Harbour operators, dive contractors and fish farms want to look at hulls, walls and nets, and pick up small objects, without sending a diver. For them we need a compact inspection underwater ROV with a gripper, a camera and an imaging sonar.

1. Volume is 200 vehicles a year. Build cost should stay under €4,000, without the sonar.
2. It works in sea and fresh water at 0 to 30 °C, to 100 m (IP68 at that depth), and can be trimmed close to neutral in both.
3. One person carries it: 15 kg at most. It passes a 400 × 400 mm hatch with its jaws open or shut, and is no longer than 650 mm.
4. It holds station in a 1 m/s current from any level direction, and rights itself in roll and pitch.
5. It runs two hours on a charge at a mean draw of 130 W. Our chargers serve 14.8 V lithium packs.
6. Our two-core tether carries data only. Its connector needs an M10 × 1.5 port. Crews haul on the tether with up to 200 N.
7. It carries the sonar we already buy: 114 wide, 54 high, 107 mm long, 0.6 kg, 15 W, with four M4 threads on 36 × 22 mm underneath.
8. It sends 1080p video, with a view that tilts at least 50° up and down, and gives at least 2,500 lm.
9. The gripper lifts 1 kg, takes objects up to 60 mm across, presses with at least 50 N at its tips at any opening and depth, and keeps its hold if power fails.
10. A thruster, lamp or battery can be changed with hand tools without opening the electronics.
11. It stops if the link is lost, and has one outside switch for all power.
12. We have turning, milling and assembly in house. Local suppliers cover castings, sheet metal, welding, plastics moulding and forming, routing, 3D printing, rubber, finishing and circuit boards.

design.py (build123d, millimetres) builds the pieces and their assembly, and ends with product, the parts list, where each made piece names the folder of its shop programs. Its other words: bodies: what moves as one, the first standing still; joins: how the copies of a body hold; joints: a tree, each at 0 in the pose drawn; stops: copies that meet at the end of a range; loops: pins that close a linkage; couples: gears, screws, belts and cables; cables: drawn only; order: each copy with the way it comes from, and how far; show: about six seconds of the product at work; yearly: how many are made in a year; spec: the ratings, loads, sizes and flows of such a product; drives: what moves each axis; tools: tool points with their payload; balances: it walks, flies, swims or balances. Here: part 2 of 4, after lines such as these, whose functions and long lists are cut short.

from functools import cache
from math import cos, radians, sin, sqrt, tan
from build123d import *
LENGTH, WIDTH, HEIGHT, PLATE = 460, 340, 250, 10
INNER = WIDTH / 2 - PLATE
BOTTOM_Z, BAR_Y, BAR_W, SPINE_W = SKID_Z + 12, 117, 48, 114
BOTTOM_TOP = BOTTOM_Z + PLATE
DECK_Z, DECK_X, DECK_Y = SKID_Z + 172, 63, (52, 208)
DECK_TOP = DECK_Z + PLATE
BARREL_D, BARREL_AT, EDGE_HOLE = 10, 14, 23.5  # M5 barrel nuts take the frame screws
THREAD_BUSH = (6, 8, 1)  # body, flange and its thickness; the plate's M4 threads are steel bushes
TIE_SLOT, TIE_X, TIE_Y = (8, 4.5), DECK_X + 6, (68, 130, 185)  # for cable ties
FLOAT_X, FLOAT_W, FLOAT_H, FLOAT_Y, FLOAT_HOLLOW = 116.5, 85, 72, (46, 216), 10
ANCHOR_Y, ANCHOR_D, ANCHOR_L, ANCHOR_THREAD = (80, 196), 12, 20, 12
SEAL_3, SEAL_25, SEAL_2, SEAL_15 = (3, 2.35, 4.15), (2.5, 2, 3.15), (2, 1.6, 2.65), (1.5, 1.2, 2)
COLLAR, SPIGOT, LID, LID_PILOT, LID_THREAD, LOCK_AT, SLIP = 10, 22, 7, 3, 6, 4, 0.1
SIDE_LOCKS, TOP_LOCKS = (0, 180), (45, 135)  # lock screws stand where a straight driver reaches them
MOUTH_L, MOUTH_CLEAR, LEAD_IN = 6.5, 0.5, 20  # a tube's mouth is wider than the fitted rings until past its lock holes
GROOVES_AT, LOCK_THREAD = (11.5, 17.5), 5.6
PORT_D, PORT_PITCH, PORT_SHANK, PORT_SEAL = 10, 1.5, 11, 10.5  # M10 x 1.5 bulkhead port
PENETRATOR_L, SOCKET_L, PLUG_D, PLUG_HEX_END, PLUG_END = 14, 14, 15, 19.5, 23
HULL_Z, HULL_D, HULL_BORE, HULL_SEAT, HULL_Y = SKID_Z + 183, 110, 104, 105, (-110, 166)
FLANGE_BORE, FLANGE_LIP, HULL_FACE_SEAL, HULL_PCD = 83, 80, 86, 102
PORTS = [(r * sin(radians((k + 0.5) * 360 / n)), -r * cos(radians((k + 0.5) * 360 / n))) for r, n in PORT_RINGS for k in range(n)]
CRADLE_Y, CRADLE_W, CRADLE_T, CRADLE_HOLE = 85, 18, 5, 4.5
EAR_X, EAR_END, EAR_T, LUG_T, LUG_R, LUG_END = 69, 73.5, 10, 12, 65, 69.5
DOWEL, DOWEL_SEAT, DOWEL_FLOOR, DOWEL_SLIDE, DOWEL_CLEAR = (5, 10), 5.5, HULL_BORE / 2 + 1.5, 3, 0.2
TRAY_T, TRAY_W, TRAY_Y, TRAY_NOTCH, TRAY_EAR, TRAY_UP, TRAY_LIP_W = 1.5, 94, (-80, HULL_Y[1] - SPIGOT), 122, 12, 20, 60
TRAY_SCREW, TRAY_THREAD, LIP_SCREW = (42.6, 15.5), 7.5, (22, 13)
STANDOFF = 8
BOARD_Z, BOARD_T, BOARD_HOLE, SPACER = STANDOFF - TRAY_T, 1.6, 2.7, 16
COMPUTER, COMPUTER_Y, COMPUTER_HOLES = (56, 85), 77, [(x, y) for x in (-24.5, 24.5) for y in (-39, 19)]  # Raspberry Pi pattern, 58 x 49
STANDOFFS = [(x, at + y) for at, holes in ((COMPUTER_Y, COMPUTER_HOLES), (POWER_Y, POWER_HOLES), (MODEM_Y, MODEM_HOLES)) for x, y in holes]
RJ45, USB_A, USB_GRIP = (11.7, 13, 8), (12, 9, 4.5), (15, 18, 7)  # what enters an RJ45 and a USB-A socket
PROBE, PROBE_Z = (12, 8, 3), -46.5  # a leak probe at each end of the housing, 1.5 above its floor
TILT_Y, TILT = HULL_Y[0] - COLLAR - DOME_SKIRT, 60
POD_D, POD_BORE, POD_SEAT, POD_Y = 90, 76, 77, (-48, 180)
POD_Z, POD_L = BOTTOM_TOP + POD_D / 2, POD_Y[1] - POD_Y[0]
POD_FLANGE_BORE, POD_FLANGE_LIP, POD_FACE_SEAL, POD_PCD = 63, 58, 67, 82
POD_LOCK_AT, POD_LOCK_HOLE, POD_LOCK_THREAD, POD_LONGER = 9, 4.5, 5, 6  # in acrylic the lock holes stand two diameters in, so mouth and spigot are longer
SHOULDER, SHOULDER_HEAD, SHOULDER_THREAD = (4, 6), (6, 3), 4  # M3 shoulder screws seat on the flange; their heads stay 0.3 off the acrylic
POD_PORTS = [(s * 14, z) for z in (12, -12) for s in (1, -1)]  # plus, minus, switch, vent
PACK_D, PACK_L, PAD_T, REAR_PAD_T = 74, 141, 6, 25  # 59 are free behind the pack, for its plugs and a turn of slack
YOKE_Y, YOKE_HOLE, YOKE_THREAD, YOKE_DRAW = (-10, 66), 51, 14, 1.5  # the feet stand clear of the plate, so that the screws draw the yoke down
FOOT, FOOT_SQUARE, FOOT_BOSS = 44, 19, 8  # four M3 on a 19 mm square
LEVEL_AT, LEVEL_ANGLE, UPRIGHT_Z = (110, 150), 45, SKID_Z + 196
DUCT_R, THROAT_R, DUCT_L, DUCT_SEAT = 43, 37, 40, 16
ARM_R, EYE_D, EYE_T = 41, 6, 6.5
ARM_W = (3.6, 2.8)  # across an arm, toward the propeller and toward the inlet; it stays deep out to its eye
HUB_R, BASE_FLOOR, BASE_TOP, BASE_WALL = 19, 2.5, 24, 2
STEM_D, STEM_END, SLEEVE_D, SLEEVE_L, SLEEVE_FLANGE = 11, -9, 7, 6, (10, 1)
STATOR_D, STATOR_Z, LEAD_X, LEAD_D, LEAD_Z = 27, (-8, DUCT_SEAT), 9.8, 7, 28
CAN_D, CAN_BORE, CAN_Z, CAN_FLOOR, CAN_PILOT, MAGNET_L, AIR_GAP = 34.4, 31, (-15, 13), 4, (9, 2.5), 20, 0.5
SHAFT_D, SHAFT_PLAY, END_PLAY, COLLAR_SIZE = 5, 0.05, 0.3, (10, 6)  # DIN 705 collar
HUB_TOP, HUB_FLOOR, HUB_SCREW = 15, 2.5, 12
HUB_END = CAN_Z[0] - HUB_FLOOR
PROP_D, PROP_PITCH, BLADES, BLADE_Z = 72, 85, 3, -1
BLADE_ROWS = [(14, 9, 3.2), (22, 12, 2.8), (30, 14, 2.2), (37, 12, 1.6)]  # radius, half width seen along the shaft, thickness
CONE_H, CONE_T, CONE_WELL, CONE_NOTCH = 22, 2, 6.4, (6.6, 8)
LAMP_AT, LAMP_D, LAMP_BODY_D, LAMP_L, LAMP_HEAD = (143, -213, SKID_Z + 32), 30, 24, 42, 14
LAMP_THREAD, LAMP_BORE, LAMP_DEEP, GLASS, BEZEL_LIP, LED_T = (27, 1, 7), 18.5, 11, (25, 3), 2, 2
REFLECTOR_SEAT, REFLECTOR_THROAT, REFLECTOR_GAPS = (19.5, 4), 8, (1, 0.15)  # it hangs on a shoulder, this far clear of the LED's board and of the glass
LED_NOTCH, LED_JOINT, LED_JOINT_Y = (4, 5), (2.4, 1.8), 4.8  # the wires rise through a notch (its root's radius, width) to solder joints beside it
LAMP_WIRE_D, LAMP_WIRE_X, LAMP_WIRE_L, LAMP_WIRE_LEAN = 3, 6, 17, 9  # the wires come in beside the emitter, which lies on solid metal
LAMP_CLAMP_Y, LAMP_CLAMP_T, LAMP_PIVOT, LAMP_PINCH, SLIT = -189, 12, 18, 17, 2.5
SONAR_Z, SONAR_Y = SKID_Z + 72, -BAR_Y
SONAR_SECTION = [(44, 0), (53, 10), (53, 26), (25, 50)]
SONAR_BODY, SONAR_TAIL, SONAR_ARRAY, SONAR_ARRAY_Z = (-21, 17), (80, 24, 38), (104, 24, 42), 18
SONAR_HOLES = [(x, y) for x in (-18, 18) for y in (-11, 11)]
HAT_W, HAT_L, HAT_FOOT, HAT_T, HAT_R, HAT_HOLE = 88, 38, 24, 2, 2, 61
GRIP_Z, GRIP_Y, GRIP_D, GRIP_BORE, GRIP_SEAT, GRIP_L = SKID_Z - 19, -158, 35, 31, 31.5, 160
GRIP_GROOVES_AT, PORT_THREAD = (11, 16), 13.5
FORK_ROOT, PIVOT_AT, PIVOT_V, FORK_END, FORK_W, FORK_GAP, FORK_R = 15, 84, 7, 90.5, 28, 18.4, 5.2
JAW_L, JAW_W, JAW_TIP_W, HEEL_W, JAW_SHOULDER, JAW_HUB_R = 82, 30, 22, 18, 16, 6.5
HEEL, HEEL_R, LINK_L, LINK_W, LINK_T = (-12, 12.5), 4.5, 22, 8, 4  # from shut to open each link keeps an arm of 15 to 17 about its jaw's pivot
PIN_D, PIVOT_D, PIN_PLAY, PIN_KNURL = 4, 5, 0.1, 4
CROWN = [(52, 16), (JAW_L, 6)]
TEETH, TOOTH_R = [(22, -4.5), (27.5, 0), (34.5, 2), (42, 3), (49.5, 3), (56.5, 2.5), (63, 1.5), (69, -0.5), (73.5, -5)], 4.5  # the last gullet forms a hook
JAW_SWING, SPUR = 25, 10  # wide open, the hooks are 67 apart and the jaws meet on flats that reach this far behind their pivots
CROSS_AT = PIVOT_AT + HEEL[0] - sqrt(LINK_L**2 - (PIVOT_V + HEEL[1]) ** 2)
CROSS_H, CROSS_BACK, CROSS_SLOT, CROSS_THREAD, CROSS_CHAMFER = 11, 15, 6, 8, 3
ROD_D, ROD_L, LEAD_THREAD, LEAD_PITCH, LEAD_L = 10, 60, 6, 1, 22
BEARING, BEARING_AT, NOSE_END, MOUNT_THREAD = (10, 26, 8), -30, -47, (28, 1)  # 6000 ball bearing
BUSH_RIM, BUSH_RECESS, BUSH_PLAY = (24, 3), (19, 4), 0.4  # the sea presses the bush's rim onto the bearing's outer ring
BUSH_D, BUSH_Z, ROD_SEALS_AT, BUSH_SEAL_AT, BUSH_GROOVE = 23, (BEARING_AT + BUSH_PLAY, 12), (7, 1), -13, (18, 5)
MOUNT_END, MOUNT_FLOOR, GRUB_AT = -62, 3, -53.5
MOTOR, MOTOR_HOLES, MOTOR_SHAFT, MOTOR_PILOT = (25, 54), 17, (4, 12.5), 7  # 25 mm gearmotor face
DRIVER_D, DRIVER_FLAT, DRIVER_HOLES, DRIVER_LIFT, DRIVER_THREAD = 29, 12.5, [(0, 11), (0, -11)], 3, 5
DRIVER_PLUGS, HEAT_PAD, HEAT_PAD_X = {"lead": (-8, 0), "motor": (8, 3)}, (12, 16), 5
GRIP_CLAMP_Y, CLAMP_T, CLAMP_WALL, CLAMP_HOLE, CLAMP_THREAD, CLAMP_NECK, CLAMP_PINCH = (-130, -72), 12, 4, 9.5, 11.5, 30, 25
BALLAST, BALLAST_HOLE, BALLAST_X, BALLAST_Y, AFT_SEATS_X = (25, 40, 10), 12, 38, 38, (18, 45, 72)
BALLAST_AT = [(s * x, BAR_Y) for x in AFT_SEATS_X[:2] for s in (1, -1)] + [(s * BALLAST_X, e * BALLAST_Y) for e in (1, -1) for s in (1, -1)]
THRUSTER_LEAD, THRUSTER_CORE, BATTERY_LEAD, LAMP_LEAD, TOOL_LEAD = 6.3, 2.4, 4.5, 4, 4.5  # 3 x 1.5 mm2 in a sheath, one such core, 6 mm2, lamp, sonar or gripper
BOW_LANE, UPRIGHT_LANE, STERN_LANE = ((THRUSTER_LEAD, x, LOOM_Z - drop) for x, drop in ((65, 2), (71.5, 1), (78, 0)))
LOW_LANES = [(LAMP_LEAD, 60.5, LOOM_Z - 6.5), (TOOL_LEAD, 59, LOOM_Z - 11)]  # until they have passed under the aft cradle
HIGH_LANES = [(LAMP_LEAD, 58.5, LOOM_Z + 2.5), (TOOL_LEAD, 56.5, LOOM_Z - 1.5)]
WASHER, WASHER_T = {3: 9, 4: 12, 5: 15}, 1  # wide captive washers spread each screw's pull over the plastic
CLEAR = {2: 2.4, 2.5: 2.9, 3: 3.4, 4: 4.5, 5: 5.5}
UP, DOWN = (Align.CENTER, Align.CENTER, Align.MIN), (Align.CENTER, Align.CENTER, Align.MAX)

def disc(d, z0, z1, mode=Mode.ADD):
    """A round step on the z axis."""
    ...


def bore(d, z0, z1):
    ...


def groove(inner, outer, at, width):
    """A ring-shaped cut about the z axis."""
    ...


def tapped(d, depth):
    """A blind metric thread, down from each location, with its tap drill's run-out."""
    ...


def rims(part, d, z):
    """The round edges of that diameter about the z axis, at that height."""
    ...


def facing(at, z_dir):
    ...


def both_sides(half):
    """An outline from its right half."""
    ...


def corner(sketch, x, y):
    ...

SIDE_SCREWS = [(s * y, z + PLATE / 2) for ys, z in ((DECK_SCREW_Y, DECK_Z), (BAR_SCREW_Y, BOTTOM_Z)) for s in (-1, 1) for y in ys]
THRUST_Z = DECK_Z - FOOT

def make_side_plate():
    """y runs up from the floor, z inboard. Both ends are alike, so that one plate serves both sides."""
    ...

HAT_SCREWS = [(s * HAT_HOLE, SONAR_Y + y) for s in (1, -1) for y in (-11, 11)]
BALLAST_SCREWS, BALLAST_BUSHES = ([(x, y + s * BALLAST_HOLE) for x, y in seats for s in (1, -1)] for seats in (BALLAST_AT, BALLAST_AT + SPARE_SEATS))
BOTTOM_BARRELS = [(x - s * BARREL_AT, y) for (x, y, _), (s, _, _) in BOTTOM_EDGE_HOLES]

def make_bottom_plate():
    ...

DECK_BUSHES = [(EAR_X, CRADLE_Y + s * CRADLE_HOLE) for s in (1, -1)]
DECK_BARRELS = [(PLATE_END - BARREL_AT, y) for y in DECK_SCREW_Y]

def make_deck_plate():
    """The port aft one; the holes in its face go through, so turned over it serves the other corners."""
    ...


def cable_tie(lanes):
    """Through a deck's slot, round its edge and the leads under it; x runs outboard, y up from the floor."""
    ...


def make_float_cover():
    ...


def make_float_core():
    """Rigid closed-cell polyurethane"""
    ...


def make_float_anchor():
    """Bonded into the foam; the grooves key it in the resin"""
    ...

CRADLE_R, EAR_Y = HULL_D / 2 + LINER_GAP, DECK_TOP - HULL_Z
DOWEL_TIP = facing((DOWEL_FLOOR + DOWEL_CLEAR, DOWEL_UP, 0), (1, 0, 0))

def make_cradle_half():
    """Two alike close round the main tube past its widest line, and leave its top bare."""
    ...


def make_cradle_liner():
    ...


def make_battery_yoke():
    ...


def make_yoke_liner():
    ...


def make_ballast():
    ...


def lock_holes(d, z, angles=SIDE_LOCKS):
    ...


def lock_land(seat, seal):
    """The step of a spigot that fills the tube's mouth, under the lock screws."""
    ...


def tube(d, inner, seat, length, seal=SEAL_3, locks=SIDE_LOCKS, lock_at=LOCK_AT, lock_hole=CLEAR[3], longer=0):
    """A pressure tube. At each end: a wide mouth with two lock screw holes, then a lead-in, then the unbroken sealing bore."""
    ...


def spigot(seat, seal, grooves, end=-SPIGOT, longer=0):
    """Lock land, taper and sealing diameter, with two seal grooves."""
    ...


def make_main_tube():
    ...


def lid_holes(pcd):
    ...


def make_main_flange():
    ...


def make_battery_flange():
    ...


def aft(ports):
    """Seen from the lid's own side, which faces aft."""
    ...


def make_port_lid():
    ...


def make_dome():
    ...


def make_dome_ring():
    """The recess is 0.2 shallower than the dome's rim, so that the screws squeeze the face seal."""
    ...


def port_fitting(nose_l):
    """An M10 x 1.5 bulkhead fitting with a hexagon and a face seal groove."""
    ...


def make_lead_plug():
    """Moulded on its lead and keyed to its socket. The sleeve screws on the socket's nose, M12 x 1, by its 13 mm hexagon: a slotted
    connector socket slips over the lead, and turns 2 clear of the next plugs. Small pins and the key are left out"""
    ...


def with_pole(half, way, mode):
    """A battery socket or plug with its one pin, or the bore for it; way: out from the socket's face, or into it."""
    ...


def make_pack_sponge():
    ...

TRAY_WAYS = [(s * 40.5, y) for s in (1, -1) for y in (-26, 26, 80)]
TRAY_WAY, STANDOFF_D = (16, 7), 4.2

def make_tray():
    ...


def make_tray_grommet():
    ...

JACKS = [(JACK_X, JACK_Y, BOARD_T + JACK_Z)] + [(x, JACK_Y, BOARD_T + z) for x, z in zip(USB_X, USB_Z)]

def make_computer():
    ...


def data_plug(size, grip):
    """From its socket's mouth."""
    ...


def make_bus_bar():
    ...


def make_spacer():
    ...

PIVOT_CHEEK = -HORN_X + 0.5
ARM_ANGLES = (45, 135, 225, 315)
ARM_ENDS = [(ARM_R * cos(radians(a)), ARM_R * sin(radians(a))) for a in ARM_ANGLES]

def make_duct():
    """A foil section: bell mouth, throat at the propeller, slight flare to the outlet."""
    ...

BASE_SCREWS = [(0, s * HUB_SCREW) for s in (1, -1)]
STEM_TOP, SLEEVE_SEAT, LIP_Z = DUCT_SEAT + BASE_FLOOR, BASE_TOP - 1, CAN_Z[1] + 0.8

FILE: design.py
def make_motor_base():
    """Bearing tube, four tapered arms, and a lip that makes a winding gap with the propeller hub.
    A slot, open to the rim, lets the stator slide on with its lead and plug already on it."""
    with BuildPart() as base:
        with Locations((0, 0, DUCT_SEAT)):
            Cone(HUB_R + 0.2, HUB_R, BASE_TOP - DUCT_SEAT, align=UP)
            Cone(STEM_D / 2 - 0.25, STEM_D / 2, DUCT_SEAT - STEM_END, align=DOWN)
        for a in ARM_ANGLES:
            for r, high in ((HUB_R - 1, BASE_TOP - DUCT_SEAT), (ARM_R - 2, EYE_T)):
                with BuildSketch(Plane.YZ.rotated((0, 0, a)).offset(r)):
                    Polygon(*both_sides([(ARM_W[0] / 2, DUCT_SEAT), (ARM_W[1] / 2, DUCT_SEAT + high - 0.2)]), align=None)
            loft()
        with Locations([(x, y, DUCT_SEAT) for x, y in ARM_ENDS]):
            Cone(EYE_D / 2, EYE_D / 2 - 0.1, EYE_T, align=UP)
            Cone(1.2, 1.27, EYE_T, align=UP, mode=Mode.SUBTRACT)
        with Locations((0, 0, STEM_TOP)):
            Cone(HUB_R - BASE_WALL - 0.2, HUB_R - BASE_WALL, BASE_TOP - STEM_TOP, align=UP, mode=Mode.SUBTRACT)
        with BuildSketch(Plane.XY.offset(STEM_TOP)):
            with Locations(BASE_SCREWS):
                Circle(3.1)
            with Locations([(0, s * (HUB_SCREW + 4)) for s in (1, -1)]):
                Rectangle(1.8, 3.6)
        extrude(amount=BASE_TOP - STEM_TOP, taper=1)
        with Locations((0, 0, STEM_TOP)):
            Cone(STEM_D / 2, STEM_D / 2 - 0.1, SLEEVE_SEAT - STEM_TOP, align=UP)
        with Locations([(x, y, DUCT_SEAT) for x, y in BASE_SCREWS]):
            Cone(1.1, 1.22, BASE_TOP - DUCT_SEAT, align=UP, mode=Mode.SUBTRACT)
        with BuildSketch(Plane.XY.offset(DUCT_SEAT)):
            Circle(CAN_D / 2 - 0.7)
            Circle(CAN_D / 2 - 2.3, mode=Mode.SUBTRACT)
        extrude(amount=LIP_Z - DUCT_SEAT)
        bore(SLEEVE_D, STEM_END, SLEEVE_SEAT)
        with BuildSketch(Plane.XY.offset(DUCT_SEAT)) as slot:
            with Locations((LEAD_X + HUB_R / 2, 0)):
                SlotCenterToCenter(HUB_R, LEAD_D + 0.3)
        extrude(amount=BASE_TOP - DUCT_SEAT, taper=-1, mode=Mode.SUBTRACT)
        extrude(slot.sketch, LIP_Z - DUCT_SEAT, mode=Mode.SUBTRACT)
    return base.part


def make_stator():
    """Wound and overmoulded; the lug that carries its lead is bonded in the base's slot, closes it and takes the torque."""
    with BuildPart() as stator:
        disc(STATOR_D, *STATOR_Z)
        with PolarLocations(STATOR_D / 2, 12, 15):
            with Locations((0, 0, STATOR_Z[0])):
                Box(2, 1.2, STATOR_Z[1] - STATOR_Z[0], align=UP, mode=Mode.SUBTRACT)
        bore(STEM_D + 0.1, *STATOR_Z)
        with Locations((LEAD_X, 0)):
            disc(LEAD_D, STATOR_Z[1], LEAD_Z + LEAD_D / 2)
        for reach, z0, z1 in ((CAN_D / 2 - 1, LIP_Z, DUCT_SEAT), (HUB_R - 0.3, DUCT_SEAT, BASE_TOP)):
            with Locations((LEAD_X, 0, z0)):
                Box(reach - LEAD_X, LEAD_D, z1 - z0, align=(Align.MIN, Align.CENTER, Align.MIN))
        with Locations(facing((0, 0, LEAD_Z), (1, 0, 0))):
            disc(THRUSTER_LEAD + 0.2, LEAD_X, HUB_R)
    return stator.part


CAN_INSIDE, THRUST_FACE = CAN_Z[0] + CAN_FLOOR, STEM_END - SLEEVE_FLANGE[1] - END_PLAY
CAN_SCREWS, CAN_VENTS, VENT_D = BASE_SCREWS, [(s * 10, 0) for s in (1, -1)], 5


def make_rotor_can():
    """The motor's back iron: passivated and sealed in epoxy paint. The magnets are bedded in resin that fills their gap, and the shaft is pressed with sealant."""
    with BuildPart() as can:
        disc(CAN_D, *CAN_Z)
        disc(CAN_PILOT[0], HUB_END, CAN_Z[0])
        bore(CAN_BORE, CAN_INSIDE, CAN_Z[1])
        bore(SHAFT_D, HUB_END, CAN_INSIDE)
        chamfer(rims(can, CAN_D, CAN_Z[0]) + rims(can, CAN_PILOT[0], HUB_END) + rims(can, CAN_BORE, CAN_Z[1]), 0.4)
        with Locations(CAN_SCREWS):
            bore(3, CAN_Z[0], CAN_INSIDE)
        with Locations(CAN_VENTS):
            bore(VENT_D, CAN_Z[0], CAN_INSIDE)
    return can.part


def make_magnet_ring():
    with BuildPart() as ring:
        disc(CAN_BORE - 0.1, CAN_Z[1] - MAGNET_L, CAN_Z[1])
        bore(STATOR_D + 2 * AIR_GAP, CAN_Z[1] - MAGNET_L, CAN_Z[1])
    return ring.part


COLLAR_Z = SLEEVE_SEAT + SLEEVE_FLANGE[1]
SHAFT_TOP = COLLAR_Z + COLLAR_SIZE[1] + 1


def make_rotor_shaft():
    """Its end is knurled and 0.03 tight in the can; the shoulder stops it there and bears on the lower sleeve."""
    with BuildPart() as shaft:
        disc(SHAFT_D + 0.03, HUB_END, CAN_INSIDE)
        disc(SLEEVE_FLANGE[0] - 0.5, CAN_INSIDE, THRUST_FACE)
        disc(SHAFT_D - SHAFT_PLAY, THRUST_FACE, SHAFT_TOP)
        chamfer(rims(shaft, SHAFT_D + 0.03, HUB_END) + rims(shaft, SHAFT_D - SHAFT_PLAY, SHAFT_TOP), 0.4)
    return shaft.part


def make_sleeve():
    with BuildPart() as sleeve:
        disc(SLEEVE_D + 0.05, 1 - SLEEVE_L, 0)  # sold oversize, to be pressed in
        disc(SLEEVE_FLANGE[0], 0, SLEEVE_FLANGE[1])
        bore(SHAFT_D + 0.02, -SLEEVE_L, SLEEVE_FLANGE[1])
    return sleeve.part


def make_shaft_collar():
    with BuildPart() as collar:
        disc(COLLAR_SIZE[0], 0, COLLAR_SIZE[1])
        bore(SHAFT_D, 0, COLLAR_SIZE[1])
        with Locations(facing((0, 0, COLLAR_SIZE[1] / 2), (0, 1, 0))):
            bore(3, 0, COLLAR_SIZE[0])
    return collar.part


def blade_slope(r, hand):
    return hand * PROP_PITCH / (6.283 * r)


def blade(hand):
    """Lens-shaped sections at a constant pitch, with a land on both edges."""
    with BuildPart() as fin:
        for r, half, thick in BLADE_ROWS:
            rise = half * blade_slope(r, hand)
            with BuildSketch(Plane.YZ.offset(r)):
                with BuildLine():
                    back = ThreePointArc((-half, BLADE_Z - rise + 0.5), (0, BLADE_Z + thick / 2), (half, BLADE_Z + rise + 0.5))
                    face = ThreePointArc((-half, BLADE_Z - rise - 0.5), (0, BLADE_Z - thick / 2), (half, BLADE_Z + rise - 0.5))
                    Line(back @ 0, face @ 0)
                    Line(back @ 1, face @ 1)
                make_face()
        loft()
        Cylinder(PROP_D / 2, DUCT_L, mode=Mode.INTERSECT)
    return fin.part


def over_blade(hand):
    """The room between a blade's camber and the hub's mouth, a little wider than the blade."""
    with BuildPart() as room:
        for r, half, _ in BLADE_ROWS:
            half, top = half + 0.6, HUB_TOP + 1
            rise = half * blade_slope(r, hand)
            with BuildSketch(Plane.YZ.offset(r)):
                Polygon((-half, BLADE_Z - rise), (half, BLADE_Z + rise), (half + 1.2, top), (-half - 1.2, top), align=None)
        loft()
    return room.part


def hub_pad(hand):
    """Over each blade the hub's draft runs the other way, so that the mould can part there."""
    with BuildPart() as pad:
        with Locations((0, 0, HUB_END)):
            Cone(HUB_R + 1.4, HUB_R + 0.8, HUB_TOP - HUB_END, align=UP)
        add(over_blade(hand), mode=Mode.INTERSECT)
    return pad.part


def propeller(hand):
    with BuildPart() as prop:
        with Locations((0, 0, HUB_END)):
            Cone(HUB_R, HUB_R + 0.6, HUB_TOP - HUB_END, align=UP)
        with PolarLocations(0, BLADES):
            add(hub_pad(hand))
            add(blade(hand))
        with Locations((0, 0, CAN_Z[0])):
            Cone(CAN_D / 2 + 0.1, CAN_D / 2 + 0.6, HUB_TOP - CAN_Z[0], align=UP, mode=Mode.SUBTRACT)
        bore(CAN_PILOT[0] + 0.2, HUB_END, CAN_Z[0])
        for d, points in ((CLEAR[3], CAN_SCREWS), (VENT_D, CAN_VENTS)):
            with Locations(points):
                bore(d, HUB_END, CAN_Z[0])
    return prop.part


def make_right_propeller():
    return propeller(1)


def make_left_propeller():
    return propeller(-1)


def cone_body(inset):
    """The cone's outside less a wall, with a scallop for each screw head."""
    with BuildPart() as body:
        with BuildSketch(Plane.XZ):
            with BuildLine():
                flank = ThreePointArc((HUB_R - inset, 0), (HUB_R - 4.2 - inset, CONE_H / 2), (5.2 - inset * 0.6, CONE_H - 1.8 - inset * 0.8))
                tip = TangentArc((0, CONE_H - inset), flank @ 1, tangent=(1, 0))
                Polyline(tip @ 0, (0, 0), flank @ 0)
            make_face()
        revolve(axis=Axis.Z)
        with BuildSketch(Plane.XY.offset(CONE_T - inset)):
            with GridLocations(0, 2 * HUB_SCREW + 10, 1, 2):
                SlotCenterToCenter(10, CONE_WELL + 2 * inset, rotation=90)
        extrude(amount=CONE_H, taper=-1.5, mode=Mode.SUBTRACT)
    return body.part


def make_cone():
    """Nose and tail alike; the notches pass the motor lead at the nose and flush the motor at the tail."""
    with BuildPart() as cone:
        add(cone_body(0))
        add(cone_body(CONE_T), mode=Mode.SUBTRACT)
        with BuildSketch(Plane.YZ):
            Trapezoid(CONE_NOTCH[0] + 0.8, CONE_NOTCH[1], 87, align=(Align.CENTER, Align.MIN))
        extrude(amount=HUB_R, both=True, mode=Mode.SUBTRACT)
        with Locations(BASE_SCREWS):
            bore(CLEAR[3], 0, CONE_T)
    return cone.part


# ---------------------------------------------------------------- lamps and sonar

LAMP_SEAL = REFLECTOR_SEAT[0] + 2 * SEAL_15[2]
REFLECTOR_Z = (LED_T - LAMP_DEEP + REFLECTOR_GAPS[0], -REFLECTOR_GAPS[1])
LAMP_WIRE = ((LAMP_WIRE_X, 0, -LAMP_DEEP), (sin(radians(LAMP_WIRE_LEAN)), 0, cos(radians(LAMP_WIRE_LEAN))))


def make_lamp_body():
    d, pitch, long = LAMP_THREAD
    with BuildPart() as body:
        disc(d, -long, 0)
        disc(LAMP_D, -LAMP_HEAD, -long)
        disc(LAMP_BODY_D, -LAMP_L, -LAMP_HEAD)
        groove(d - 1.6 * pitch, d, 1 - long, 2)
        chamfer(rims(body, d, 0), 0.7)
        chamfer(rims(body, LAMP_D, -LAMP_HEAD) + rims(body, LAMP_BODY_D, -LAMP_L), 1)
        bore(LAMP_SEAL, -SEAL_15[1], 0)
        bore(REFLECTOR_SEAT[0], -REFLECTOR_SEAT[1], 0)
        bore(LAMP_BORE, -LAMP_DEEP, 0)
        with Locations(facing((0, 0, -LAMP_L), (0, 0, -1))):
            tapped(PORT_D, PORT_THREAD)
        with Locations(facing(*LAMP_WIRE)):
            bore(LAMP_WIRE_D, -LAMP_WIRE_L, 1)
    return body.part


def make_lamp_bezel():
    d, pitch, long = LAMP_THREAD
    with BuildPart() as bezel:
        disc(LAMP_D, 1 - long, GLASS[1] + BEZEL_LIP)
        bore(d, -long, 1)
        bore(d + 0.3, -1, 1)
        bore(GLASS[0] + 0.4, 0, GLASS[1])
        bore(GLASS[0] - 4, 0, GLASS[1] + BEZEL_LIP)
        chamfer(rims(bezel, LAMP_D, GLASS[1] + BEZEL_LIP) + rims(bezel, GLASS[0] - 4, GLASS[1] + BEZEL_LIP), 0.8)
    return bezel.part


def make_reflector():
    """From the body's mouth. Its rim backs the O-ring; behind the rim it is a thin cone, which leaves room for wires, joints and driver."""
    (seat, deep), (foot, top), throat = REFLECTOR_SEAT, REFLECTOR_Z, REFLECTOR_THROAT / 2
    with BuildPart() as reflector:
        disc(seat - SLIP, -deep, top)
        with Locations((0, 0, foot)):
            Cone(throat + 0.9, throat + 3, -deep - foot, align=UP)
            Cone(throat, LAMP_BORE / 2 - 1, top - foot, align=UP, mode=Mode.SUBTRACT)
    return reflector.part


def make_led_module():
    with BuildPart() as led:
        with BuildSketch():
            Circle((LAMP_BORE - 0.5) / 2)
            with Locations((LED_NOTCH[0], 0)):
                RectangleRounded(LAMP_BORE, LED_NOTCH[1], 1, align=(Align.MIN, Align.CENTER), mode=Mode.SUBTRACT)
        extrude(amount=LED_T)
        disc(6, LED_T, LED_T + 1.5)
        with Locations([(LAMP_WIRE_X, s * LED_JOINT_Y, LED_T) for s in (1, -1)]):
            disc(LED_JOINT[0], 0, LED_JOINT[1])
    return led.part


def plain_disc(d, t):
    with BuildPart() as pane:
        disc(d, 0, t)
    return pane.part


LAMP_STANDOFF, LAMP_CLAMP_R, PINCH_W = INNER - LAMP_AT[0], LAMP_BODY_D / 2 + 4, 16
LAMP_FOOT_W = LAMP_STANDOFF - 4


def make_lamp_clamp():
    """A slit collar; it swings about the screw in its foot to aim the lamp."""
    with BuildPart() as clamp:
        with BuildSketch() as face:
            Circle(LAMP_CLAMP_R)
            with Locations((LAMP_STANDOFF, -LAMP_PIVOT - 5)):
                Rectangle(LAMP_FOOT_W, LAMP_PIVOT + 5, align=(Align.MAX, Align.MIN))
            Rectangle(PINCH_W, LAMP_PINCH + 4.5, align=(Align.CENTER, Align.MIN))
            fillet([corner(face, s * PINCH_W / 2, 14) for s in (1, -1)] + [corner(face, 4, -15.5)], 2.1)
            fillet(corner(face, LAMP_STANDOFF, 0), 0.9)
            Circle(LAMP_BODY_D / 2, mode=Mode.SUBTRACT)
            Rectangle(SLIT, 2 * LAMP_PINCH, align=(Align.CENTER, Align.MIN), mode=Mode.SUBTRACT)
        extrude(amount=LAMP_CLAMP_T / 2, both=True)
        with Locations(facing((0, LAMP_PINCH, 0), (1, 0, 0))):
            bore(CLEAR[3], -PINCH_W / 2, 0)
            bore(3, 0, PINCH_W / 2)
        with Locations(facing((LAMP_STANDOFF, -LAMP_PIVOT, 0), (1, 0, 0))):
            bore(4, -LAMP_FOOT_W, 0)
    return clamp.part


SONAR_PLUG = (SONAR_TAIL[0] / 2, SONAR_BODY[1] + SONAR_TAIL[1] / 2, 22)


def sonar_section(grow):
    with BuildSketch(Plane.XZ) as section:
        Polygon(*both_sides(SONAR_SECTION), align=None)
        fillet(section.vertices(), 8)
        if grow:
            offset(amount=grow)
    return section.sketch


def make_sonar():
    """Receiving array below, curved projector above, electronics behind."""
    with BuildPart() as sonar:
        extrude(Pos(0, SONAR_BODY[1]) * sonar_section(0), SONAR_BODY[1] - SONAR_BODY[0], dir=(0, -1, 0))
        with BuildSketch(Plane.XZ.offset(-SONAR_BODY[1])):
            RectangleRounded(SONAR_TAIL[0], SONAR_TAIL[2], 8, align=(Align.CENTER, Align.MIN))
        extrude(amount=-SONAR_TAIL[1])
        with BuildSketch(Plane.XZ.offset(-SONAR_BODY[0])):
            with Locations((0, SONAR_ARRAY_Z)):
                SlotOverall(*SONAR_ARRAY[:2])
        extrude(amount=SONAR_ARRAY[2])
        with Locations((0, SONAR_BODY[0] + 6)):
            disc(52, SONAR_ARRAY_Z, 46)
        with Locations(facing(SONAR_PLUG, (1, 0, 0))):
            disc(13, 0, 8)
        with Locations(SONAR_HOLES):
            bore(4, 0, 9.5)
    return sonar.part


def make_sonar_guard():
    with BuildPart() as guard:
        extrude(sonar_section(4), 7, dir=(0, 1, 0))
        extrude(sonar_section(0), 7, dir=(0, 1, 0), mode=Mode.SUBTRACT)
        split(bisect_by=Plane.XY.offset(2))
    return guard.part


def make_sonar_bezel():
    with BuildPart() as bezel:
        with BuildSketch(Plane.XZ):
            SlotOverall(SONAR_ARRAY[0] + 3, SONAR_ARRAY[1] + 3)
            SlotOverall(SONAR_ARRAY[0] - 12, SONAR_ARRAY[1] - 12, mode=Mode.SUBTRACT)
        extrude(amount=3)
        chamfer(bezel.edges().group_by(Axis.Y)[0], 1)
    return bezel.part


HAT_H, HAT_LEG = SONAR_Z - BOTTOM_TOP, (HAT_W - HAT_T) / 2
HAT_LINE = both_sides([(HAT_W / 2 + HAT_FOOT, HAT_T / 2), (HAT_LEG, HAT_T / 2), (HAT_LEG, HAT_H - HAT_T / 2)])


def make_sonar_bracket():
    """A top hat of bent sheet."""
    with BuildPart() as hat:
        with BuildSketch(Plane.XZ):
            with BuildLine():
                FilletPolyline(*HAT_LINE, radius=HAT_R + HAT_T / 2)
            trace(line_width=HAT_T)
        extrude(amount=HAT_L / 2, both=True)
        fillet([e for e in hat.edges().filter_by(Axis.Z) if abs(e.center().X) > HAT_HOLE], 3)
        with Locations(SONAR_HOLES + [(x, y - SONAR_Y) for x, y in HAT_SCREWS]):
            bore(CLEAR[4], 0, HAT_H)
    return hat.part


# ---------------------------------------------------------------- gripper

BEARING_BACK = BEARING_AT - BEARING[2]
FORK_CUTS = [(0, FORK_ROOT)] + [(s * (FORK_W + FORK_GAP) / 2, PIVOT_AT - 13) for s in (1, -1)]  # the gap, and a flat on each cheek


GRIP_LAND = lock_land(GRIP_SEAT, SEAL_2)


def gripper_spigot(end):
    """The spigot of nose and tail, with its two seal grooves."""
    disc(GRIP_BORE - 0.2, end, -SPIGOT + 1)
    spigot(GRIP_SEAT, SEAL_2, GRIP_GROOVES_AT, -SPIGOT + 1)


def nose_blank():
    """The nose as it leaves the lathe."""
    with BuildPart() as nose:
        disc(GRIP_D, 0, FORK_END)
        chamfer(rims(nose, GRIP_D, FORK_END), 3)
        gripper_spigot(NOSE_END)
        bore(ROD_D + 1, NOSE_END, FORK_ROOT + 2)
        bore(BUSH_D, NOSE_END, BUSH_Z[1])
        with Locations((0, 0, BUSH_Z[0] + BUSH_RIM[1])):
            bore(BUSH_RIM[0], -BEARING[2], 0)
            Cone(BUSH_RIM[0] / 2, BUSH_D / 2, (BUSH_RIM[0] - BUSH_D) / 2 / tan(radians(LEAD_IN)), align=UP, mode=Mode.SUBTRACT)
        bore(BEARING[1], NOSE_END, BEARING_AT)
        bore(MOUNT_THREAD[0], NOSE_END, BEARING_BACK + 1)
        bore(MOUNT_THREAD[0] + 0.3, BEARING_BACK - 1, BEARING_BACK + 1)
        chamfer(rims(nose, BEARING[1], BEARING_BACK + 1), 0.5)
    return nose.part


def make_gripper_nose():
    with BuildPart() as nose:
        add(nose_blank())
        with BuildSketch(Plane.XZ):
            with Locations(FORK_CUTS):
                RectangleRounded(FORK_GAP, FORK_END, FORK_R, align=(Align.CENTER, Align.MIN))
        extrude(amount=GRIP_D, both=True, mode=Mode.SUBTRACT)
        with Locations([facing((0, s * PIVOT_V, PIVOT_AT), (1, 0, 0)) for s in (1, -1)]):
            bore(PIVOT_D, -GRIP_D, GRIP_D)
        with Locations([facing(*hole) for hole in lock_holes(GRIP_LAND, -LOCK_AT)]):
            bore(3, -6, 0)
    return nose.part


def make_gripper_tube():
    return tube(GRIP_D, GRIP_BORE, GRIP_SEAT, GRIP_L, SEAL_2)


def make_gripper_tail():
    with BuildPart() as tail:
        disc(GRIP_D, 0, LID)
        gripper_spigot(-SPIGOT)
        chamfer(rims(tail, GRIP_D, LID), 2)
        bore(PORT_D - PORT_PITCH, -SPIGOT, LID)
        bore(PORT_D, LID - PORT_THREAD, LID)
        with Locations([facing(*hole) for hole in lock_holes(GRIP_LAND, -LOCK_AT)]):
            tapped(3, LOCK_THREAD)
        with Locations([facing((x, y, -SPIGOT), (0, 0, -1)) for x, y in DRIVER_HOLES]):
            tapped(2.5, DRIVER_THREAD)
    return tail.part


def make_gripper_board():
    """The lead comes round its flat."""
    with BuildPart() as card:
        with BuildSketch():
            Circle(DRIVER_D / 2)
            with Locations((-DRIVER_FLAT, 0)):
                Rectangle(DRIVER_D, DRIVER_D, align=(Align.MAX, Align.CENTER), mode=Mode.SUBTRACT)
            with Locations(DRIVER_HOLES):
                Circle(BOARD_HOLE / 2, mode=Mode.SUBTRACT)
        extrude(amount=BOARD_T)
    return card.part


def make_heat_pad():
    """Leads the bridge's heat into the tail, and so to the water."""
    with BuildPart() as pad:
        Box(*HEAT_PAD, DRIVER_LIFT, align=DOWN)
    return pad.part


def make_rod_bush():
    """Carries the rod's two seals and one of its own, shut in between the nose's shoulder and the bearing's outer ring.
    Its recess clears the inner ring and the lead screw's collar, its wide groove the lock screws' tips."""
    (back, front), rim = BUSH_Z, BUSH_RIM[0] - SLIP
    with BuildPart() as bush:
        disc(BUSH_D - SLIP, back, front)
        with Locations((0, 0, back + BUSH_RIM[1])):
            disc(rim, -BUSH_RIM[1], -1)
            Cone(rim / 2, (BUSH_D - SLIP) / 2, 1, align=DOWN)
        bore(ROD_D, back, front)
        bore(BUSH_RECESS[0], back, back + BUSH_RECESS[1])
        chamfer(rims(bush, BUSH_D - SLIP, front) + rims(bush, ROD_D, front) + rims(bush, ROD_D, back + BUSH_RECESS[1]), 0.5)
        for at in ROD_SEALS_AT:
            groove(ROD_D - 1, ROD_D - SLIP + 2 * SEAL_2[1], at, SEAL_2[2])
        groove(BUSH_D - 2 * SEAL_2[1], BUSH_D, BUSH_SEAL_AT, SEAL_2[2])
        groove(BUSH_GROOVE[0], BUSH_D, -LOCK_AT, BUSH_GROOVE[1])
    return bush.part


ROD_TOP = CROSS_AT - CROSS_BACK


def make_push_rod():
    """Its tapped end is the lead screw's nut; its stud goes into the crosshead with thread lock."""
    with BuildPart() as rod:
        disc(ROD_D - SLIP, -ROD_L, 0)
        disc(LEAD_THREAD, 0, CROSS_THREAD)
        groove(LEAD_THREAD - 1.6, LEAD_THREAD, 1, 2)
        chamfer(rims(rod, ROD_D - SLIP, 0), 0.8)
        chamfer(rims(rod, ROD_D - SLIP, -ROD_L) + rims(rod, LEAD_THREAD, CROSS_THREAD), 0.7)
        with Locations(facing((0, 0, -ROD_L), (0, 0, -1))):
            tapped(LEAD_THREAD, LEAD_L)
    return rod.part


LINK_SLOT, HEEL_SLOT_END = LINK_T + 0.4, HEEL[0] + LINK_W / 2 + 0.6


def make_crosshead():
    """From its pin. It slides between the fork's cheeks, which keep the rod from turning."""
    with BuildPart() as head:
        with BuildSketch(Plane.YZ):
            Circle(CROSS_H / 2)
            Rectangle(CROSS_H, CROSS_BACK, align=(Align.CENTER, Align.MAX))
        extrude(amount=HEEL_W / 2, both=True)
        chamfer(head.edges().filter_by(Axis.Y).group_by(Axis.Z)[0], CROSS_CHAMFER)
        with BuildSketch(Plane.XZ):
            with Locations((0, -CROSS_SLOT)):
                RectangleRounded(2 * LINK_SLOT, CROSS_BACK, 2.1, align=(Align.CENTER, Align.MIN))
        extrude(amount=CROSS_H, both=True, mode=Mode.SUBTRACT)
        bore(LEAD_THREAD, -CROSS_BACK, 0)
        with Locations(facing((0, 0, 0), (1, 0, 0))):
            bore(PIN_D, -HEEL_W, HEEL_W)
    return head.part


def make_link():
    with BuildPart() as link:
        with BuildSketch():
            SlotCenterToCenter(LINK_L, LINK_W)
            with GridLocations(LINK_L, 0, 2, 1):
                Circle((PIN_D + PIN_PLAY) / 2, mode=Mode.SUBTRACT)
        extrude(amount=LINK_T)
    return link.part


def jaw_plan():
    """Seen from the back: a narrow heel in the fork, a wide palm, a tapered tip."""
    side = [(HEEL[0] - 10, HEEL_W / 2), (JAW_SHOULDER - 4, HEEL_W / 2), (JAW_SHOULDER + 4, JAW_W / 2), (JAW_L / 2, JAW_W / 2), (JAW_L + 1, JAW_TIP_W / 2)]
    with BuildSketch() as plan:
        Polygon(*[(x, -z) for x, z in side], *side[::-1], align=None)
        fillet([corner(plan, side[1][0], s * side[1][1]) for s in (1, -1)], 5)
    return plan.sketch


def make_jaw():
    """From its pivot: x toward the tip, y away from the other jaw. The link's slot lies to one side, so both jaws are alike."""
    shut, back = 0.05 - PIVOT_V, HEEL[1] + HEEL_R
    spur = [tuple(Vector(-u, shut).rotate(Axis.Z, -JAW_SWING))[:2] for u in (0, SPUR)]
    with BuildPart() as jaw:
        with BuildSketch():
            with Locations(HEEL):
                Circle(HEEL_R)
            with BuildLine():
                crown = TangentArc((0, back), CROWN[0], tangent=(1, 0))
                brow = TangentArc(crown @ 1, CROWN[1], tangent=crown % 1)
                Polyline(brow @ 1, (JAW_L, shut + 1.5), (JAW_L - 1.5, shut), (TEETH[-1][0], shut), *TEETH[::-1], (JAW_SHOULDER, -JAW_HUB_R), (0, -JAW_HUB_R),
                      *spur, (HEEL[0] - HEEL_R, HEEL[1]), (HEEL[0], back), crown @ 0)
            make_face()
            with Locations(TEETH):
                Circle(TOOTH_R, mode=Mode.SUBTRACT)
            Circle((PIVOT_D + PIN_PLAY) / 2, mode=Mode.SUBTRACT)
            with Locations(HEEL):
                Circle(PIN_D / 2, mode=Mode.SUBTRACT)
        extrude(amount=JAW_W / 2, both=True)
        with BuildSketch(Plane.XZ):
            add(jaw_plan())
            with Locations((HEEL_SLOT_END, LINK_SLOT / 2)):
                Rectangle(JAW_W, LINK_SLOT, align=(Align.MAX, Align.CENTER), mode=Mode.SUBTRACT)
        extrude(amount=JAW_W, both=True, mode=Mode.INTERSECT)
    return jaw.part


LEAD_COLLAR, CLIP_GROOVE, LEAD_END = (13, 3), (8, 1.3), MOUNT_END + MOUNT_FLOOR + 1
LEAD_BORE_END, BEARING_SEAT = MOUNT_END + MOTOR_SHAFT[1] + 1.5, BEARING[0] + 0.01


def make_lead_screw():
    """M6 x 1, self-locking. Collar and clip hold the bearing; a set screw bears on the motor shaft's flat."""
    with BuildPart() as screw:
        front = BEARING_AT + LEAD_COLLAR[1]
        disc(LEAD_THREAD, front, front + LEAD_L)
        disc(LEAD_COLLAR[0], BEARING_AT, front)
        disc(BEARING_SEAT, LEAD_END, BEARING_AT)
        groove(LEAD_THREAD - 1.6, LEAD_THREAD, front + 1, 2)
        groove(CLIP_GROOVE[0], BEARING_SEAT, BEARING_BACK - CLIP_GROOVE[1] / 2 + 0.2, CLIP_GROOVE[1])
        chamfer(rims(screw, LEAD_THREAD, front + LEAD_L) + rims(screw, BEARING_SEAT, LEAD_END), 0.7)
        bore(MOTOR_SHAFT[0], LEAD_END, LEAD_BORE_END)
        bore(MOTOR_SHAFT[0] - 0.2, LEAD_END, LEAD_BORE_END + 0.5)
        with Locations(facing((0, 0, GRUB_AT), (0, 1, 0))):
            bore(3, 0, BEARING[0])
    return screw.part


MOUNT_BORE, MOUNT_HOLES, KEY_HOLE = 23.5, [(s * MOTOR_HOLES / 2, 0) for s in (1, -1)], 4.5


def make_motor_mount():
    """Screws into the nose with thread lock, by a hook spanner in its side hole, and clamps the bearing's outer ring."""
    d, pitch = MOUNT_THREAD
    with BuildPart() as mount:
        disc(d, MOUNT_END, BEARING_BACK)
        chamfer(rims(mount, d, BEARING_BACK), 0.7)
        bore(MOUNT_BORE, MOUNT_END + MOUNT_FLOOR, BEARING_BACK)
        bore(MOTOR_PILOT + 0.1, MOUNT_END, BEARING_BACK)
        with Locations(MOUNT_HOLES):
            bore(CLEAR[3], MOUNT_END, MOUNT_END + MOUNT_FLOOR)
        with Locations(facing((0, 0, GRUB_AT), (0, 1, 0))):
            bore(KEY_HOLE, 0, d)
    return mount.part


def make_gearmotor():
    with BuildPart() as motor:
        disc(MOTOR[0], -22, 0)
        disc(MOTOR[0] - 0.6, -MOTOR[1], -22)
        disc(MOTOR_PILOT, 0, 2.5)
        bore(MOTOR_SHAFT[0] + 0.05, -4, 2.5)
        with Locations(MOUNT_HOLES):
            bore(3, -6, 0)
    return motor.part


def make_gearmotor_shaft():
    d, long = MOTOR_SHAFT
    with BuildPart() as shaft:
        disc(d - 0.02, -4, long)
        with Locations((0, d - 0.5, 5)):
            Box(d, d, long, align=UP, mode=Mode.SUBTRACT)
    return shaft.part


CLAMP_H = BOTTOM_Z - GRIP_Z


def make_gripper_clamp():
    """A slit collar that hangs under the bottom plate."""
    outer = GRIP_D / 2 + CLAMP_WALL
    with BuildPart() as clamp:
        with BuildSketch() as face:
            Circle(outer)
            Rectangle(CLAMP_NECK, CLAMP_H, align=(Align.CENTER, Align.MIN))
            Rectangle(CLAMP_PINCH + 4, PINCH_W, align=(Align.MAX, Align.CENTER))
            fillet([corner(face, s * CLAMP_NECK / 2, CLAMP_NECK / 2) for s in (1, -1)] + [corner(face, -outer, s * PINCH_W / 2) for s in (1, -1)], 2.1)
            Circle(GRIP_D / 2, mode=Mode.SUBTRACT)
            Rectangle(GRIP_D, SLIT, align=(Align.MAX, Align.CENTER), mode=Mode.SUBTRACT)
        extrude(amount=CLAMP_T / 2, both=True)
        with Locations(facing((-CLAMP_PINCH, 0, 0), (0, 1, 0))):
            bore(CLEAR[3], -PINCH_W, 0)
            bore(3, 0, PINCH_W)
        with Locations([facing((s * CLAMP_HOLE, CLAMP_H, 0), (0, 1, 0)) for s in (1, -1)]):
            tapped(4, CLAMP_THREAD)
    return clamp.part


# ---------------------------------------------------------------- standard parts

CAP_HEAD = {2: (3.8, 1.5), 3: (5.5, 2.5), 4: (7, 3)}
BUTTON_HEAD = {2.2: (4.2, 1.8, 1.3), 2.5: (5, 2.1, 1.5), 2.9: (5.5, 2.4, 1.6), 3: (5.7, 1.65, 2), 4: (7.6, 2.2, 2.5), 5: (9.5, 2.75, 3)}


def socket(across, top, deep):
    with BuildSketch(Plane.XY.offset(top)) as hexagon:
        RegularPolygon(across / 2, 6, major_radius=False)
    extrude(hexagon.sketch, -deep, mode=Mode.SUBTRACT)


def cap_screw(d, length):
    with BuildPart() as screw:
        disc(d, -length, 0)
        disc(CAP_HEAD[d][0], 0, d)
        socket(CAP_HEAD[d][1], d, d / 2)
    return screw.part


def button_screw(d, length):
    head, high, key = BUTTON_HEAD[d]
    with BuildPart() as screw:
        disc(head, 0, high)
        fillet(rims(screw, head, high), min(0.8 * high, head / 4))
        disc(d, -length, 0)
        socket(key, high, high * 0.6)
    return screw.part


def make_shoulder_screw():
    """From the end of its shoulder, which bears on the work."""
    top = SHOULDER[1] + SHOULDER_HEAD[1]
    with BuildPart() as screw:
        disc(3, -SHOULDER_THREAD, 0)
        disc(SHOULDER[0], 0, SHOULDER[1])
        disc(SHOULDER_HEAD[0], SHOULDER[1], top)
        socket(2, top, 2)
    return screw.part


def washer_screw(d, length):
    """From the underside of its captive washer."""
    with BuildPart() as screw:
        with Locations((0, 0, WASHER_T)):
            add(button_screw(d, length))
        disc(WASHER[d], 0, WASHER_T)
    return screw.part


def make_barrel_nut():
    """From its middle; the thread runs along x, and the slot on top shows its way."""
    with BuildPart() as nut:
        Cylinder(BARREL_D / 2 - 0.05, PLATE)
        chamfer(nut.edges().filter_by(GeomType.CIRCLE), 0.4)
        with Locations((0, 0, PLATE / 2)):
            Box(BARREL_D, 1.2, 2, mode=Mode.SUBTRACT)
        with Locations(facing((0, 0, 0), (1, 0, 0))):
            bore(5, -BARREL_D, BARREL_D)
    return nut.part


def make_thread_bush():
    """Pressed in from the plate's far face, against its flange; as long as the plate is thick, it takes the screw's clamp. The knurl is drawn plain"""
    d, rim, thick = THREAD_BUSH
    with BuildPart() as bush:
        disc(d + 0.08, 0, PLATE)
        disc(rim, -thick, 0)
        chamfer(rims(bush, d + 0.08, PLATE), 0.3)
        bore(4, -thick, PLATE)
    return bush.part


def knurled_pin(d, length):
    """From its middle; the knurl at its top is drawn as a plain step"""
    with BuildPart() as pin:
        disc(d, -length / 2, length / 2)
        disc(d + 0.06, length / 2 - PIN_KNURL, length / 2)
        chamfer(rims(pin, d, -length / 2), 0.4)
    return pin.part


def set_screw(d, length):
    with BuildPart() as screw:
        disc(d, -length, 0)
        socket(d / 2, 0, length / 3)
    return screw.part


def sleeve(inner, outer, z0, z1):
    with BuildPart() as ring:
        disc(outer, z0, z1)
        bore(inner, z0, z1)
    return ring.part


def o_ring(inner, cord):
    with BuildPart() as ring:
        Torus((inner + cord) / 2, cord / 2)
    return ring.part


def make_e_clip():
    with BuildPart() as clip:
        add(sleeve(CLIP_GROOVE[0], 16, 0, 1))
        Box(10, 6.8, 1, align=(Align.MIN, Align.CENTER, Align.MIN), mode=Mode.SUBTRACT)
    return clip.part


# ---------------------------------------------------------------- where things stand

X, Y, Z = Vector(1, 0, 0), Vector(0, 1, 0), Vector(0, 0, 1)
FLIP = Rot(180, 0, 0)


def frame_at(origin, x_dir, z_dir):
    return Location(Plane(origin, x_dir, z_dir))


def point(place, *local):
    return (place * Pos(*local)).position


def way(place, *local):
    return point(place, *local) - place.position


SIDES = (1, -1)
CORNERS = [(1, -1), (-1, -1), (1, 1), (-1, 1)]  # side, end
SIDE_PLATES = [frame_at((s * WIDTH / 2, 0, 0), -s * Y, -s * X) for s in SIDES]
DECKS = [Pos(0, 0, DECK_Z + PLATE / 2) * Rot(180 * (e < 0), 180 * (s < 0), 0) for s, e in CORNERS]

BARRELS = [Pos(x, y, BOTTOM_Z + PLATE / 2) for x, y in BOTTOM_BARRELS] + [Pos(point(deck, *at)) * FLIP for deck in DECKS for at in DECK_BARRELS]
THREAD_BUSHES = [Pos(x, y, BOTTOM_Z) for x, y in HAT_SCREWS] + [Pos(x, y, BOTTOM_TOP) * FLIP for x, y in BALLAST_BUSHES]
THREAD_BUSHES += [Pos(point(deck, *at) - Z * PLATE / 2) for deck in DECKS for at in DECK_BUSHES]
FLOATS = [Pos(s * FLOAT_X, 0, DECK_TOP) * Rot(0, 0, 180 * (e < 0)) for s, e in CORNERS]
CRADLES = [frame_at((0, e * CRADLE_Y, HULL_Z), s * X, -s * Y) for s, e in CORNERS]
YOKES = [frame_at((0, y, POD_Z), X, -Y) for y in YOKE_Y]
HULL_ENDS = [frame_at((0, y, HULL_Z), X, e * Y) for y, e in zip(HULL_Y, (-1, 1))]
HULL_FLANGES = [frame_at(end.position, -e * X, e * Y) for end, e in zip(HULL_ENDS, (-1, 1))]
POD_ENDS = [frame_at((0, y, POD_Z), X, e * Y) for y, e in zip(POD_Y, (-1, 1))]
HULL_PORTS = [HULL_ENDS[1] * Pos(x, y, COLLAR + LID) for x, y in aft(PORTS)]
POD_PORT_PLACES = [POD_ENDS[1] * Pos(x, y, COLLAR + LID) for x, y in aft(POD_PORTS)]
TRAY, TILT_AT = Pos(0, 0, HULL_Z), Pos(0, TILT_Y, HULL_Z)
COMPUTER_AT = TRAY * Pos(0, COMPUTER_Y, BOARD_Z)
PROBES = [TRAY * frame_at((0, y, PROBE_Z), X, e * Y) for y, e in zip(TRAY_Y, (-1, 1))]  # on the camera frame and on the rear flange
PACK = POD_ENDS[0] * FLIP * Pos(0, 0, SPIGOT + POD_LONGER + PAD_T)
UNDER_TRAY, TILT_PIVOT = TRAY * Pos(0, 0, -TRAY_T), TILT_AT * facing((PIVOT_CHEEK, 0, 0), -X)

# Thrusters 1 to 4 lie level under the decks with the bow pair's inlets astern and the stern pair's ahead; 5 and 6 stand on the side plates and draw from below.
THRUSTERS = [frame_at((s * LEVEL_AT[0], e * LEVEL_AT[1], THRUST_Z), Z, (-e * Y).rotate(Axis.Z, s * e * LEVEL_ANGLE)) for s, e in CORNERS]
THRUSTERS += [frame_at((s * (INNER - FOOT), 0, UPRIGHT_Z), s * X, -Z) for s in SIDES]
MOTORS = [t * Rot(0, 0, turn) for t, turn in zip(THRUSTERS, (0, 0, 0, 0, 180, 180))]  # the level ones' leads rise to the decks, the others leave inboard
RIGHT_HANDED, LEFT_HANDED = (1, 2, 5), (3, 4, 6)

LAMPS = [frame_at((s * LAMP_AT[0], *LAMP_AT[1:]), X, -Y) for s in SIDES]
LAMP_CLAMPS = [frame_at((s * LAMP_AT[0], LAMP_CLAMP_Y, LAMP_AT[2]), s * X, -s * Y) for s in SIDES]
SONAR = Pos(0, SONAR_Y, SONAR_Z)
GRIP = frame_at((0, GRIP_Y, GRIP_Z), X, -Y)
GRIP_TAIL = GRIP * Pos(0, 0, -GRIP_L) * FLIP
DRIVER = GRIP_TAIL * Pos(0, 0, -SPIGOT - DRIVER_LIFT) * FLIP
JAWS = [GRIP * frame_at((0, s * PIVOT_V, PIVOT_AT), Z, -s * X) for s in SIDES]
CROSS_PIN, HEEL_PINS = point(GRIP, 0, 0, CROSS_AT), [point(jaw, *HEEL) for jaw in JAWS]
LINKS = [frame_at((CROSS_PIN + heel) / 2 - s * X * (LINK_SLOT - LINK_T) / 2, heel - CROSS_PIN, -s * X) for s, heel in zip(SIDES, HEEL_PINS)]
GRIP_CLAMPS = [frame_at((0, y, GRIP_Z), X, -Y) for y in GRIP_CLAMP_Y]

# Ports of the rear lid, by what they serve
THRUSTER_PORTS, LAMP_PORTS, SONAR_PORT, GRIPPER_PORT, BATTERY_PORTS = (11, 14, 3, 7, 12, 13), (2, 8), 1, 9, (0, 10)
TETHER_PORT, VENT_PORT, DEPTH_PORT = 4, 5, 6
LEAD_PORTS = {"Thruster": THRUSTER_PORTS, "Accessory": (*LAMP_PORTS, SONAR_PORT, GRIPPER_PORT), "Battery plus": BATTERY_PORTS[:1], "Battery minus": BATTERY_PORTS[1:]}
PENETRATORS = POD_PORT_PLACES[:2] + [GRIP_TAIL * Pos(0, 0, LID)] + [lamp * Pos(0, 0, -LAMP_L) * FLIP for lamp in LAMPS]
FITTINGS = PENETRATORS + POD_PORT_PLACES[2:] + HULL_PORTS

TIES = {name: [frame_at((0, y, 0), s * X, -s * Y) for y in stations for s in SIDES]
      for name, stations in (("Bow cable tie", [-TIE_Y[0]]), ("Midship cable tie", TIE_Y[:1]), ("Stern cable tie", TIE_Y[1:]))}

if __name__ == "__main__":
    m3x6, m3x8, m4x10, m4x20 = (button_screw(*size) for size in ((3, 6), (3, 8), (4, 10), (4, 20)))
    wide_m3x16, wide_m4x20, wide_m4x25, wide_m5x30 = (washer_screw(*size) for size in ((3, 16), (4, 20), (4, 25), (5, 30)))
    lid_screw, cradle_screw, tapping, insert = cap_screw(3, 12), cap_screw(4, 20), button_screw(2.2, 6.5), sleeve(3, 4, -4, 0)
    side_plate, deck, cover, core, anchor = make_side_plate(), make_deck_plate(), make_float_cover(), make_float_core(), make_float_anchor()
    cradle, cradle_liner, yoke, yoke_liner, ballast = make_cradle_half(), make_cradle_liner(), make_battery_yoke(), make_yoke_liner(), make_ballast()
    main_flange, battery_flange, sponge, grommet = make_main_flange(), make_battery_flange(), make_pack_sponge(), make_tray_grommet()
    penetrator, port_socket, lead_plug, vent = port_fitting(PENETRATOR_L), port_fitting(SOCKET_L), make_lead_plug(), port_fitting(11)
    barrel_nut, thread_bush = make_barrel_nut(), make_thread_bush()
    duct, base, stator, can, magnets, shaft = make_duct(), make_motor_base(), make_stator(), make_rotor_can(), make_magnet_ring(), make_rotor_shaft()
    bush, collar, cone, right_prop, left_prop = make_sleeve(), make_shaft_collar(), make_cone(), make_right_propeller(), make_left_propeller()
    lamp_body, bezel, reflector, led, lamp_clamp = make_lamp_body(), make_lamp_bezel(), make_reflector(), make_led_module(), make_lamp_clamp()
    jaw, link, grip_clamp, bus_bar, spacer = make_jaw(), make_link(), make_gripper_clamp(), make_bus_bar(), make_spacer()
    assembly = Compound(children=[
        Pos(0, 0, BOTTOM_Z) * make_bottom_plate(),  # Bottom plate-1
        *[place * side_plate for place in SIDE_PLATES],  # Side plate
        *[place * deck for place in DECKS],  # Deck plate
        *[facing((s * WIDTH / 2, y, z), s * X) * wide_m5x30 for s in SIDES for y, z in SIDE_SCREWS],  # Frame screw
        *[place * barrel_nut for place in BARRELS],  # Barrel nut
        *[place * thread_bush for place in THREAD_BUSHES],  # Thread bush
        *[place * cover for place in FLOATS],  # Float cover
        *[place * core for place in FLOATS],  # Float core
        *[place * Pos(0, y) * anchor for place in FLOATS for y in ANCHOR_Y],  # Float anchor
        *[place * Pos(0, y, -PLATE) * FLIP * wide_m4x20 for place in FLOATS for y in ANCHOR_Y],  # Float screw
        *[Pos(x, y, BOTTOM_Z) * ballast for x, y in BALLAST_AT],  # Ballast
        *[Pos(x, y, BOTTOM_Z - BALLAST[2]) * FLIP * m4x20 for x, y in BALLAST_SCREWS],  # Ballast screw
        # Main housing
        frame_at(HULL_ENDS[0].position, -X, Y) * make_main_tube(),  # Main tube-1
        *[end * main_flange for end in HULL_FLANGES],  # Main flange
        *[end * Pos(0, 0, -at) * o_ring(100, SEAL_3[0]) for end in HULL_ENDS for at in GROOVES_AT],  # Main radial O-ring
        *[end * Pos(0, 0, COLLAR - SEAL_25[1] / 2) * o_ring(HULL_FACE_SEAL, SEAL_25[0]) for end in HULL_ENDS],  # Main face O-ring
        *[end * facing(*hole) * m3x6 for end in HULL_FLANGES for hole in lock_holes(HULL_D, -LOCK_AT, TOP_LOCKS)],  # Main lock screw
        HULL_ENDS[0] * Pos(0, 0, COLLAR) * make_dome(),  # Dome-1
        HULL_ENDS[0] * Pos(0, 0, COLLAR) * make_dome_ring(),  # Dome ring-1
        HULL_ENDS[1] * Pos(0, 0, COLLAR) * make_port_lid(),  # Port lid-1
        *[end * Pos(x, y, COLLAR + LID) * lid_screw for ends, pcd in ((HULL_ENDS, HULL_PCD), (POD_ENDS, POD_PCD)) for end in ends for x, y in lid_holes(pcd)],  # Lid screw
        *[place * penetrator for place in PENETRATORS],  # Penetrator
        *[HULL_PORTS[k] * port_socket for k in LEAD_PORTS["Thruster"]],  # Thruster socket
        *[HULL_PORTS[k] * port_socket for k in LEAD_PORTS["Accessory"]],  # Accessory socket
        HULL_PORTS[BATTERY_PORTS[0]] * with_pole(port_socket, 1, Mode.ADD),  # Battery plus socket-1
        HULL_PORTS[BATTERY_PORTS[1]] * with_pole(port_socket, -1, Mode.SUBTRACT),  # Battery minus socket-1
        *[HULL_PORTS[k] * lead_plug for k in LEAD_PORTS["Thruster"]],  # Thruster plug
        *[HULL_PORTS[k] * lead_plug for k in LEAD_PORTS["Accessory"]],  # Accessory plug
        HULL_PORTS[BATTERY_PORTS[0]] * with_pole(lead_plug, 1, Mode.SUBTRACT),  # Battery plus plug-1
        HULL_PORTS[BATTERY_PORTS[1]] * with_pole(lead_plug, -1, Mode.ADD),  # Battery minus plug-1
        *[place * cable_tie([BOW_LANE]) for place in TIES["Bow cable tie"]],  # Bow cable tie
        *[place * cable_tie([BOW_LANE, UPRIGHT_LANE, *LOW_LANES]) for place in TIES["Midship cable tie"]],  # Midship cable tie
        *[place * cable_tie([BOW_LANE, UPRIGHT_LANE, STERN_LANE, *HIGH_LANES]) for place in TIES["Stern cable tie"]],  # Stern cable tie
        HULL_PORTS[TETHER_PORT] * port_socket,  # Tether socket-1
        HULL_PORTS[DEPTH_PORT] * port_fitting(9),  # Depth sensor-1
        *[place * vent for place in (HULL_PORTS[VENT_PORT], POD_PORT_PLACES[3])],  # Vent plug
        POD_PORT_PLACES[2] * port_fitting(17),  # Cut-off switch-1
        *[place * Pos(0, 0, SEAL_15[1] / 2) * o_ring(PORT_SEAL, SEAL_15[0]) for place in FITTINGS],  # Port O-ring
        *[place * cradle for place in CRADLES],  # Cradle half
        *[place * cradle_liner for place in CRADLES],  # Cradle liner
        *[place * DOWEL_TIP * plain_disc(DOWEL[0] + 0.012, DOWEL[1]) for place in CRADLES],  # Cradle dowel
        *[place * facing((LUG_T, -LUG_R, CRADLE_HOLE), X) * cradle_screw for place in CRADLES],  # Cradle clamp screw
        *[place * facing((EAR_X, EAR_Y + EAR_T, s * CRADLE_HOLE), Y) * cradle_screw for place in CRADLES for s in SIDES],  # Cradle screw
        # Tray
        TRAY * make_tray(),  # Tray-1
        *[TRAY * facing((s * x, y, z), e * Y) * m3x6 for (x, z), y, e in ((TRAY_SCREW, TRAY_Y[1] - TRAY_T, -1), (LIP_SCREW, TRAY_Y[0] + TRAY_T, 1)) for s in SIDES],  # Tray screw
        *[UNDER_TRAY * Pos(x, y) * sleeve(2.5, STANDOFF_D, 0, STANDOFF) for x, y in STANDOFFS],  # Standoff
        *[TRAY * Pos(at) * grommet for at in TRAY_WAYS],  # Tray grommet
        COMPUTER_AT * make_computer(),  # Computer-1
        COMPUTER_AT * Pos(JACKS[0]) * data_plug(RJ45, (RJ45[0], USB_GRIP[1], RJ45[2])),  # Network plug-1
        *[COMPUTER_AT * Pos(at) * data_plug(USB_A, USB_GRIP) for at in JACKS[1:]],  # USB plug
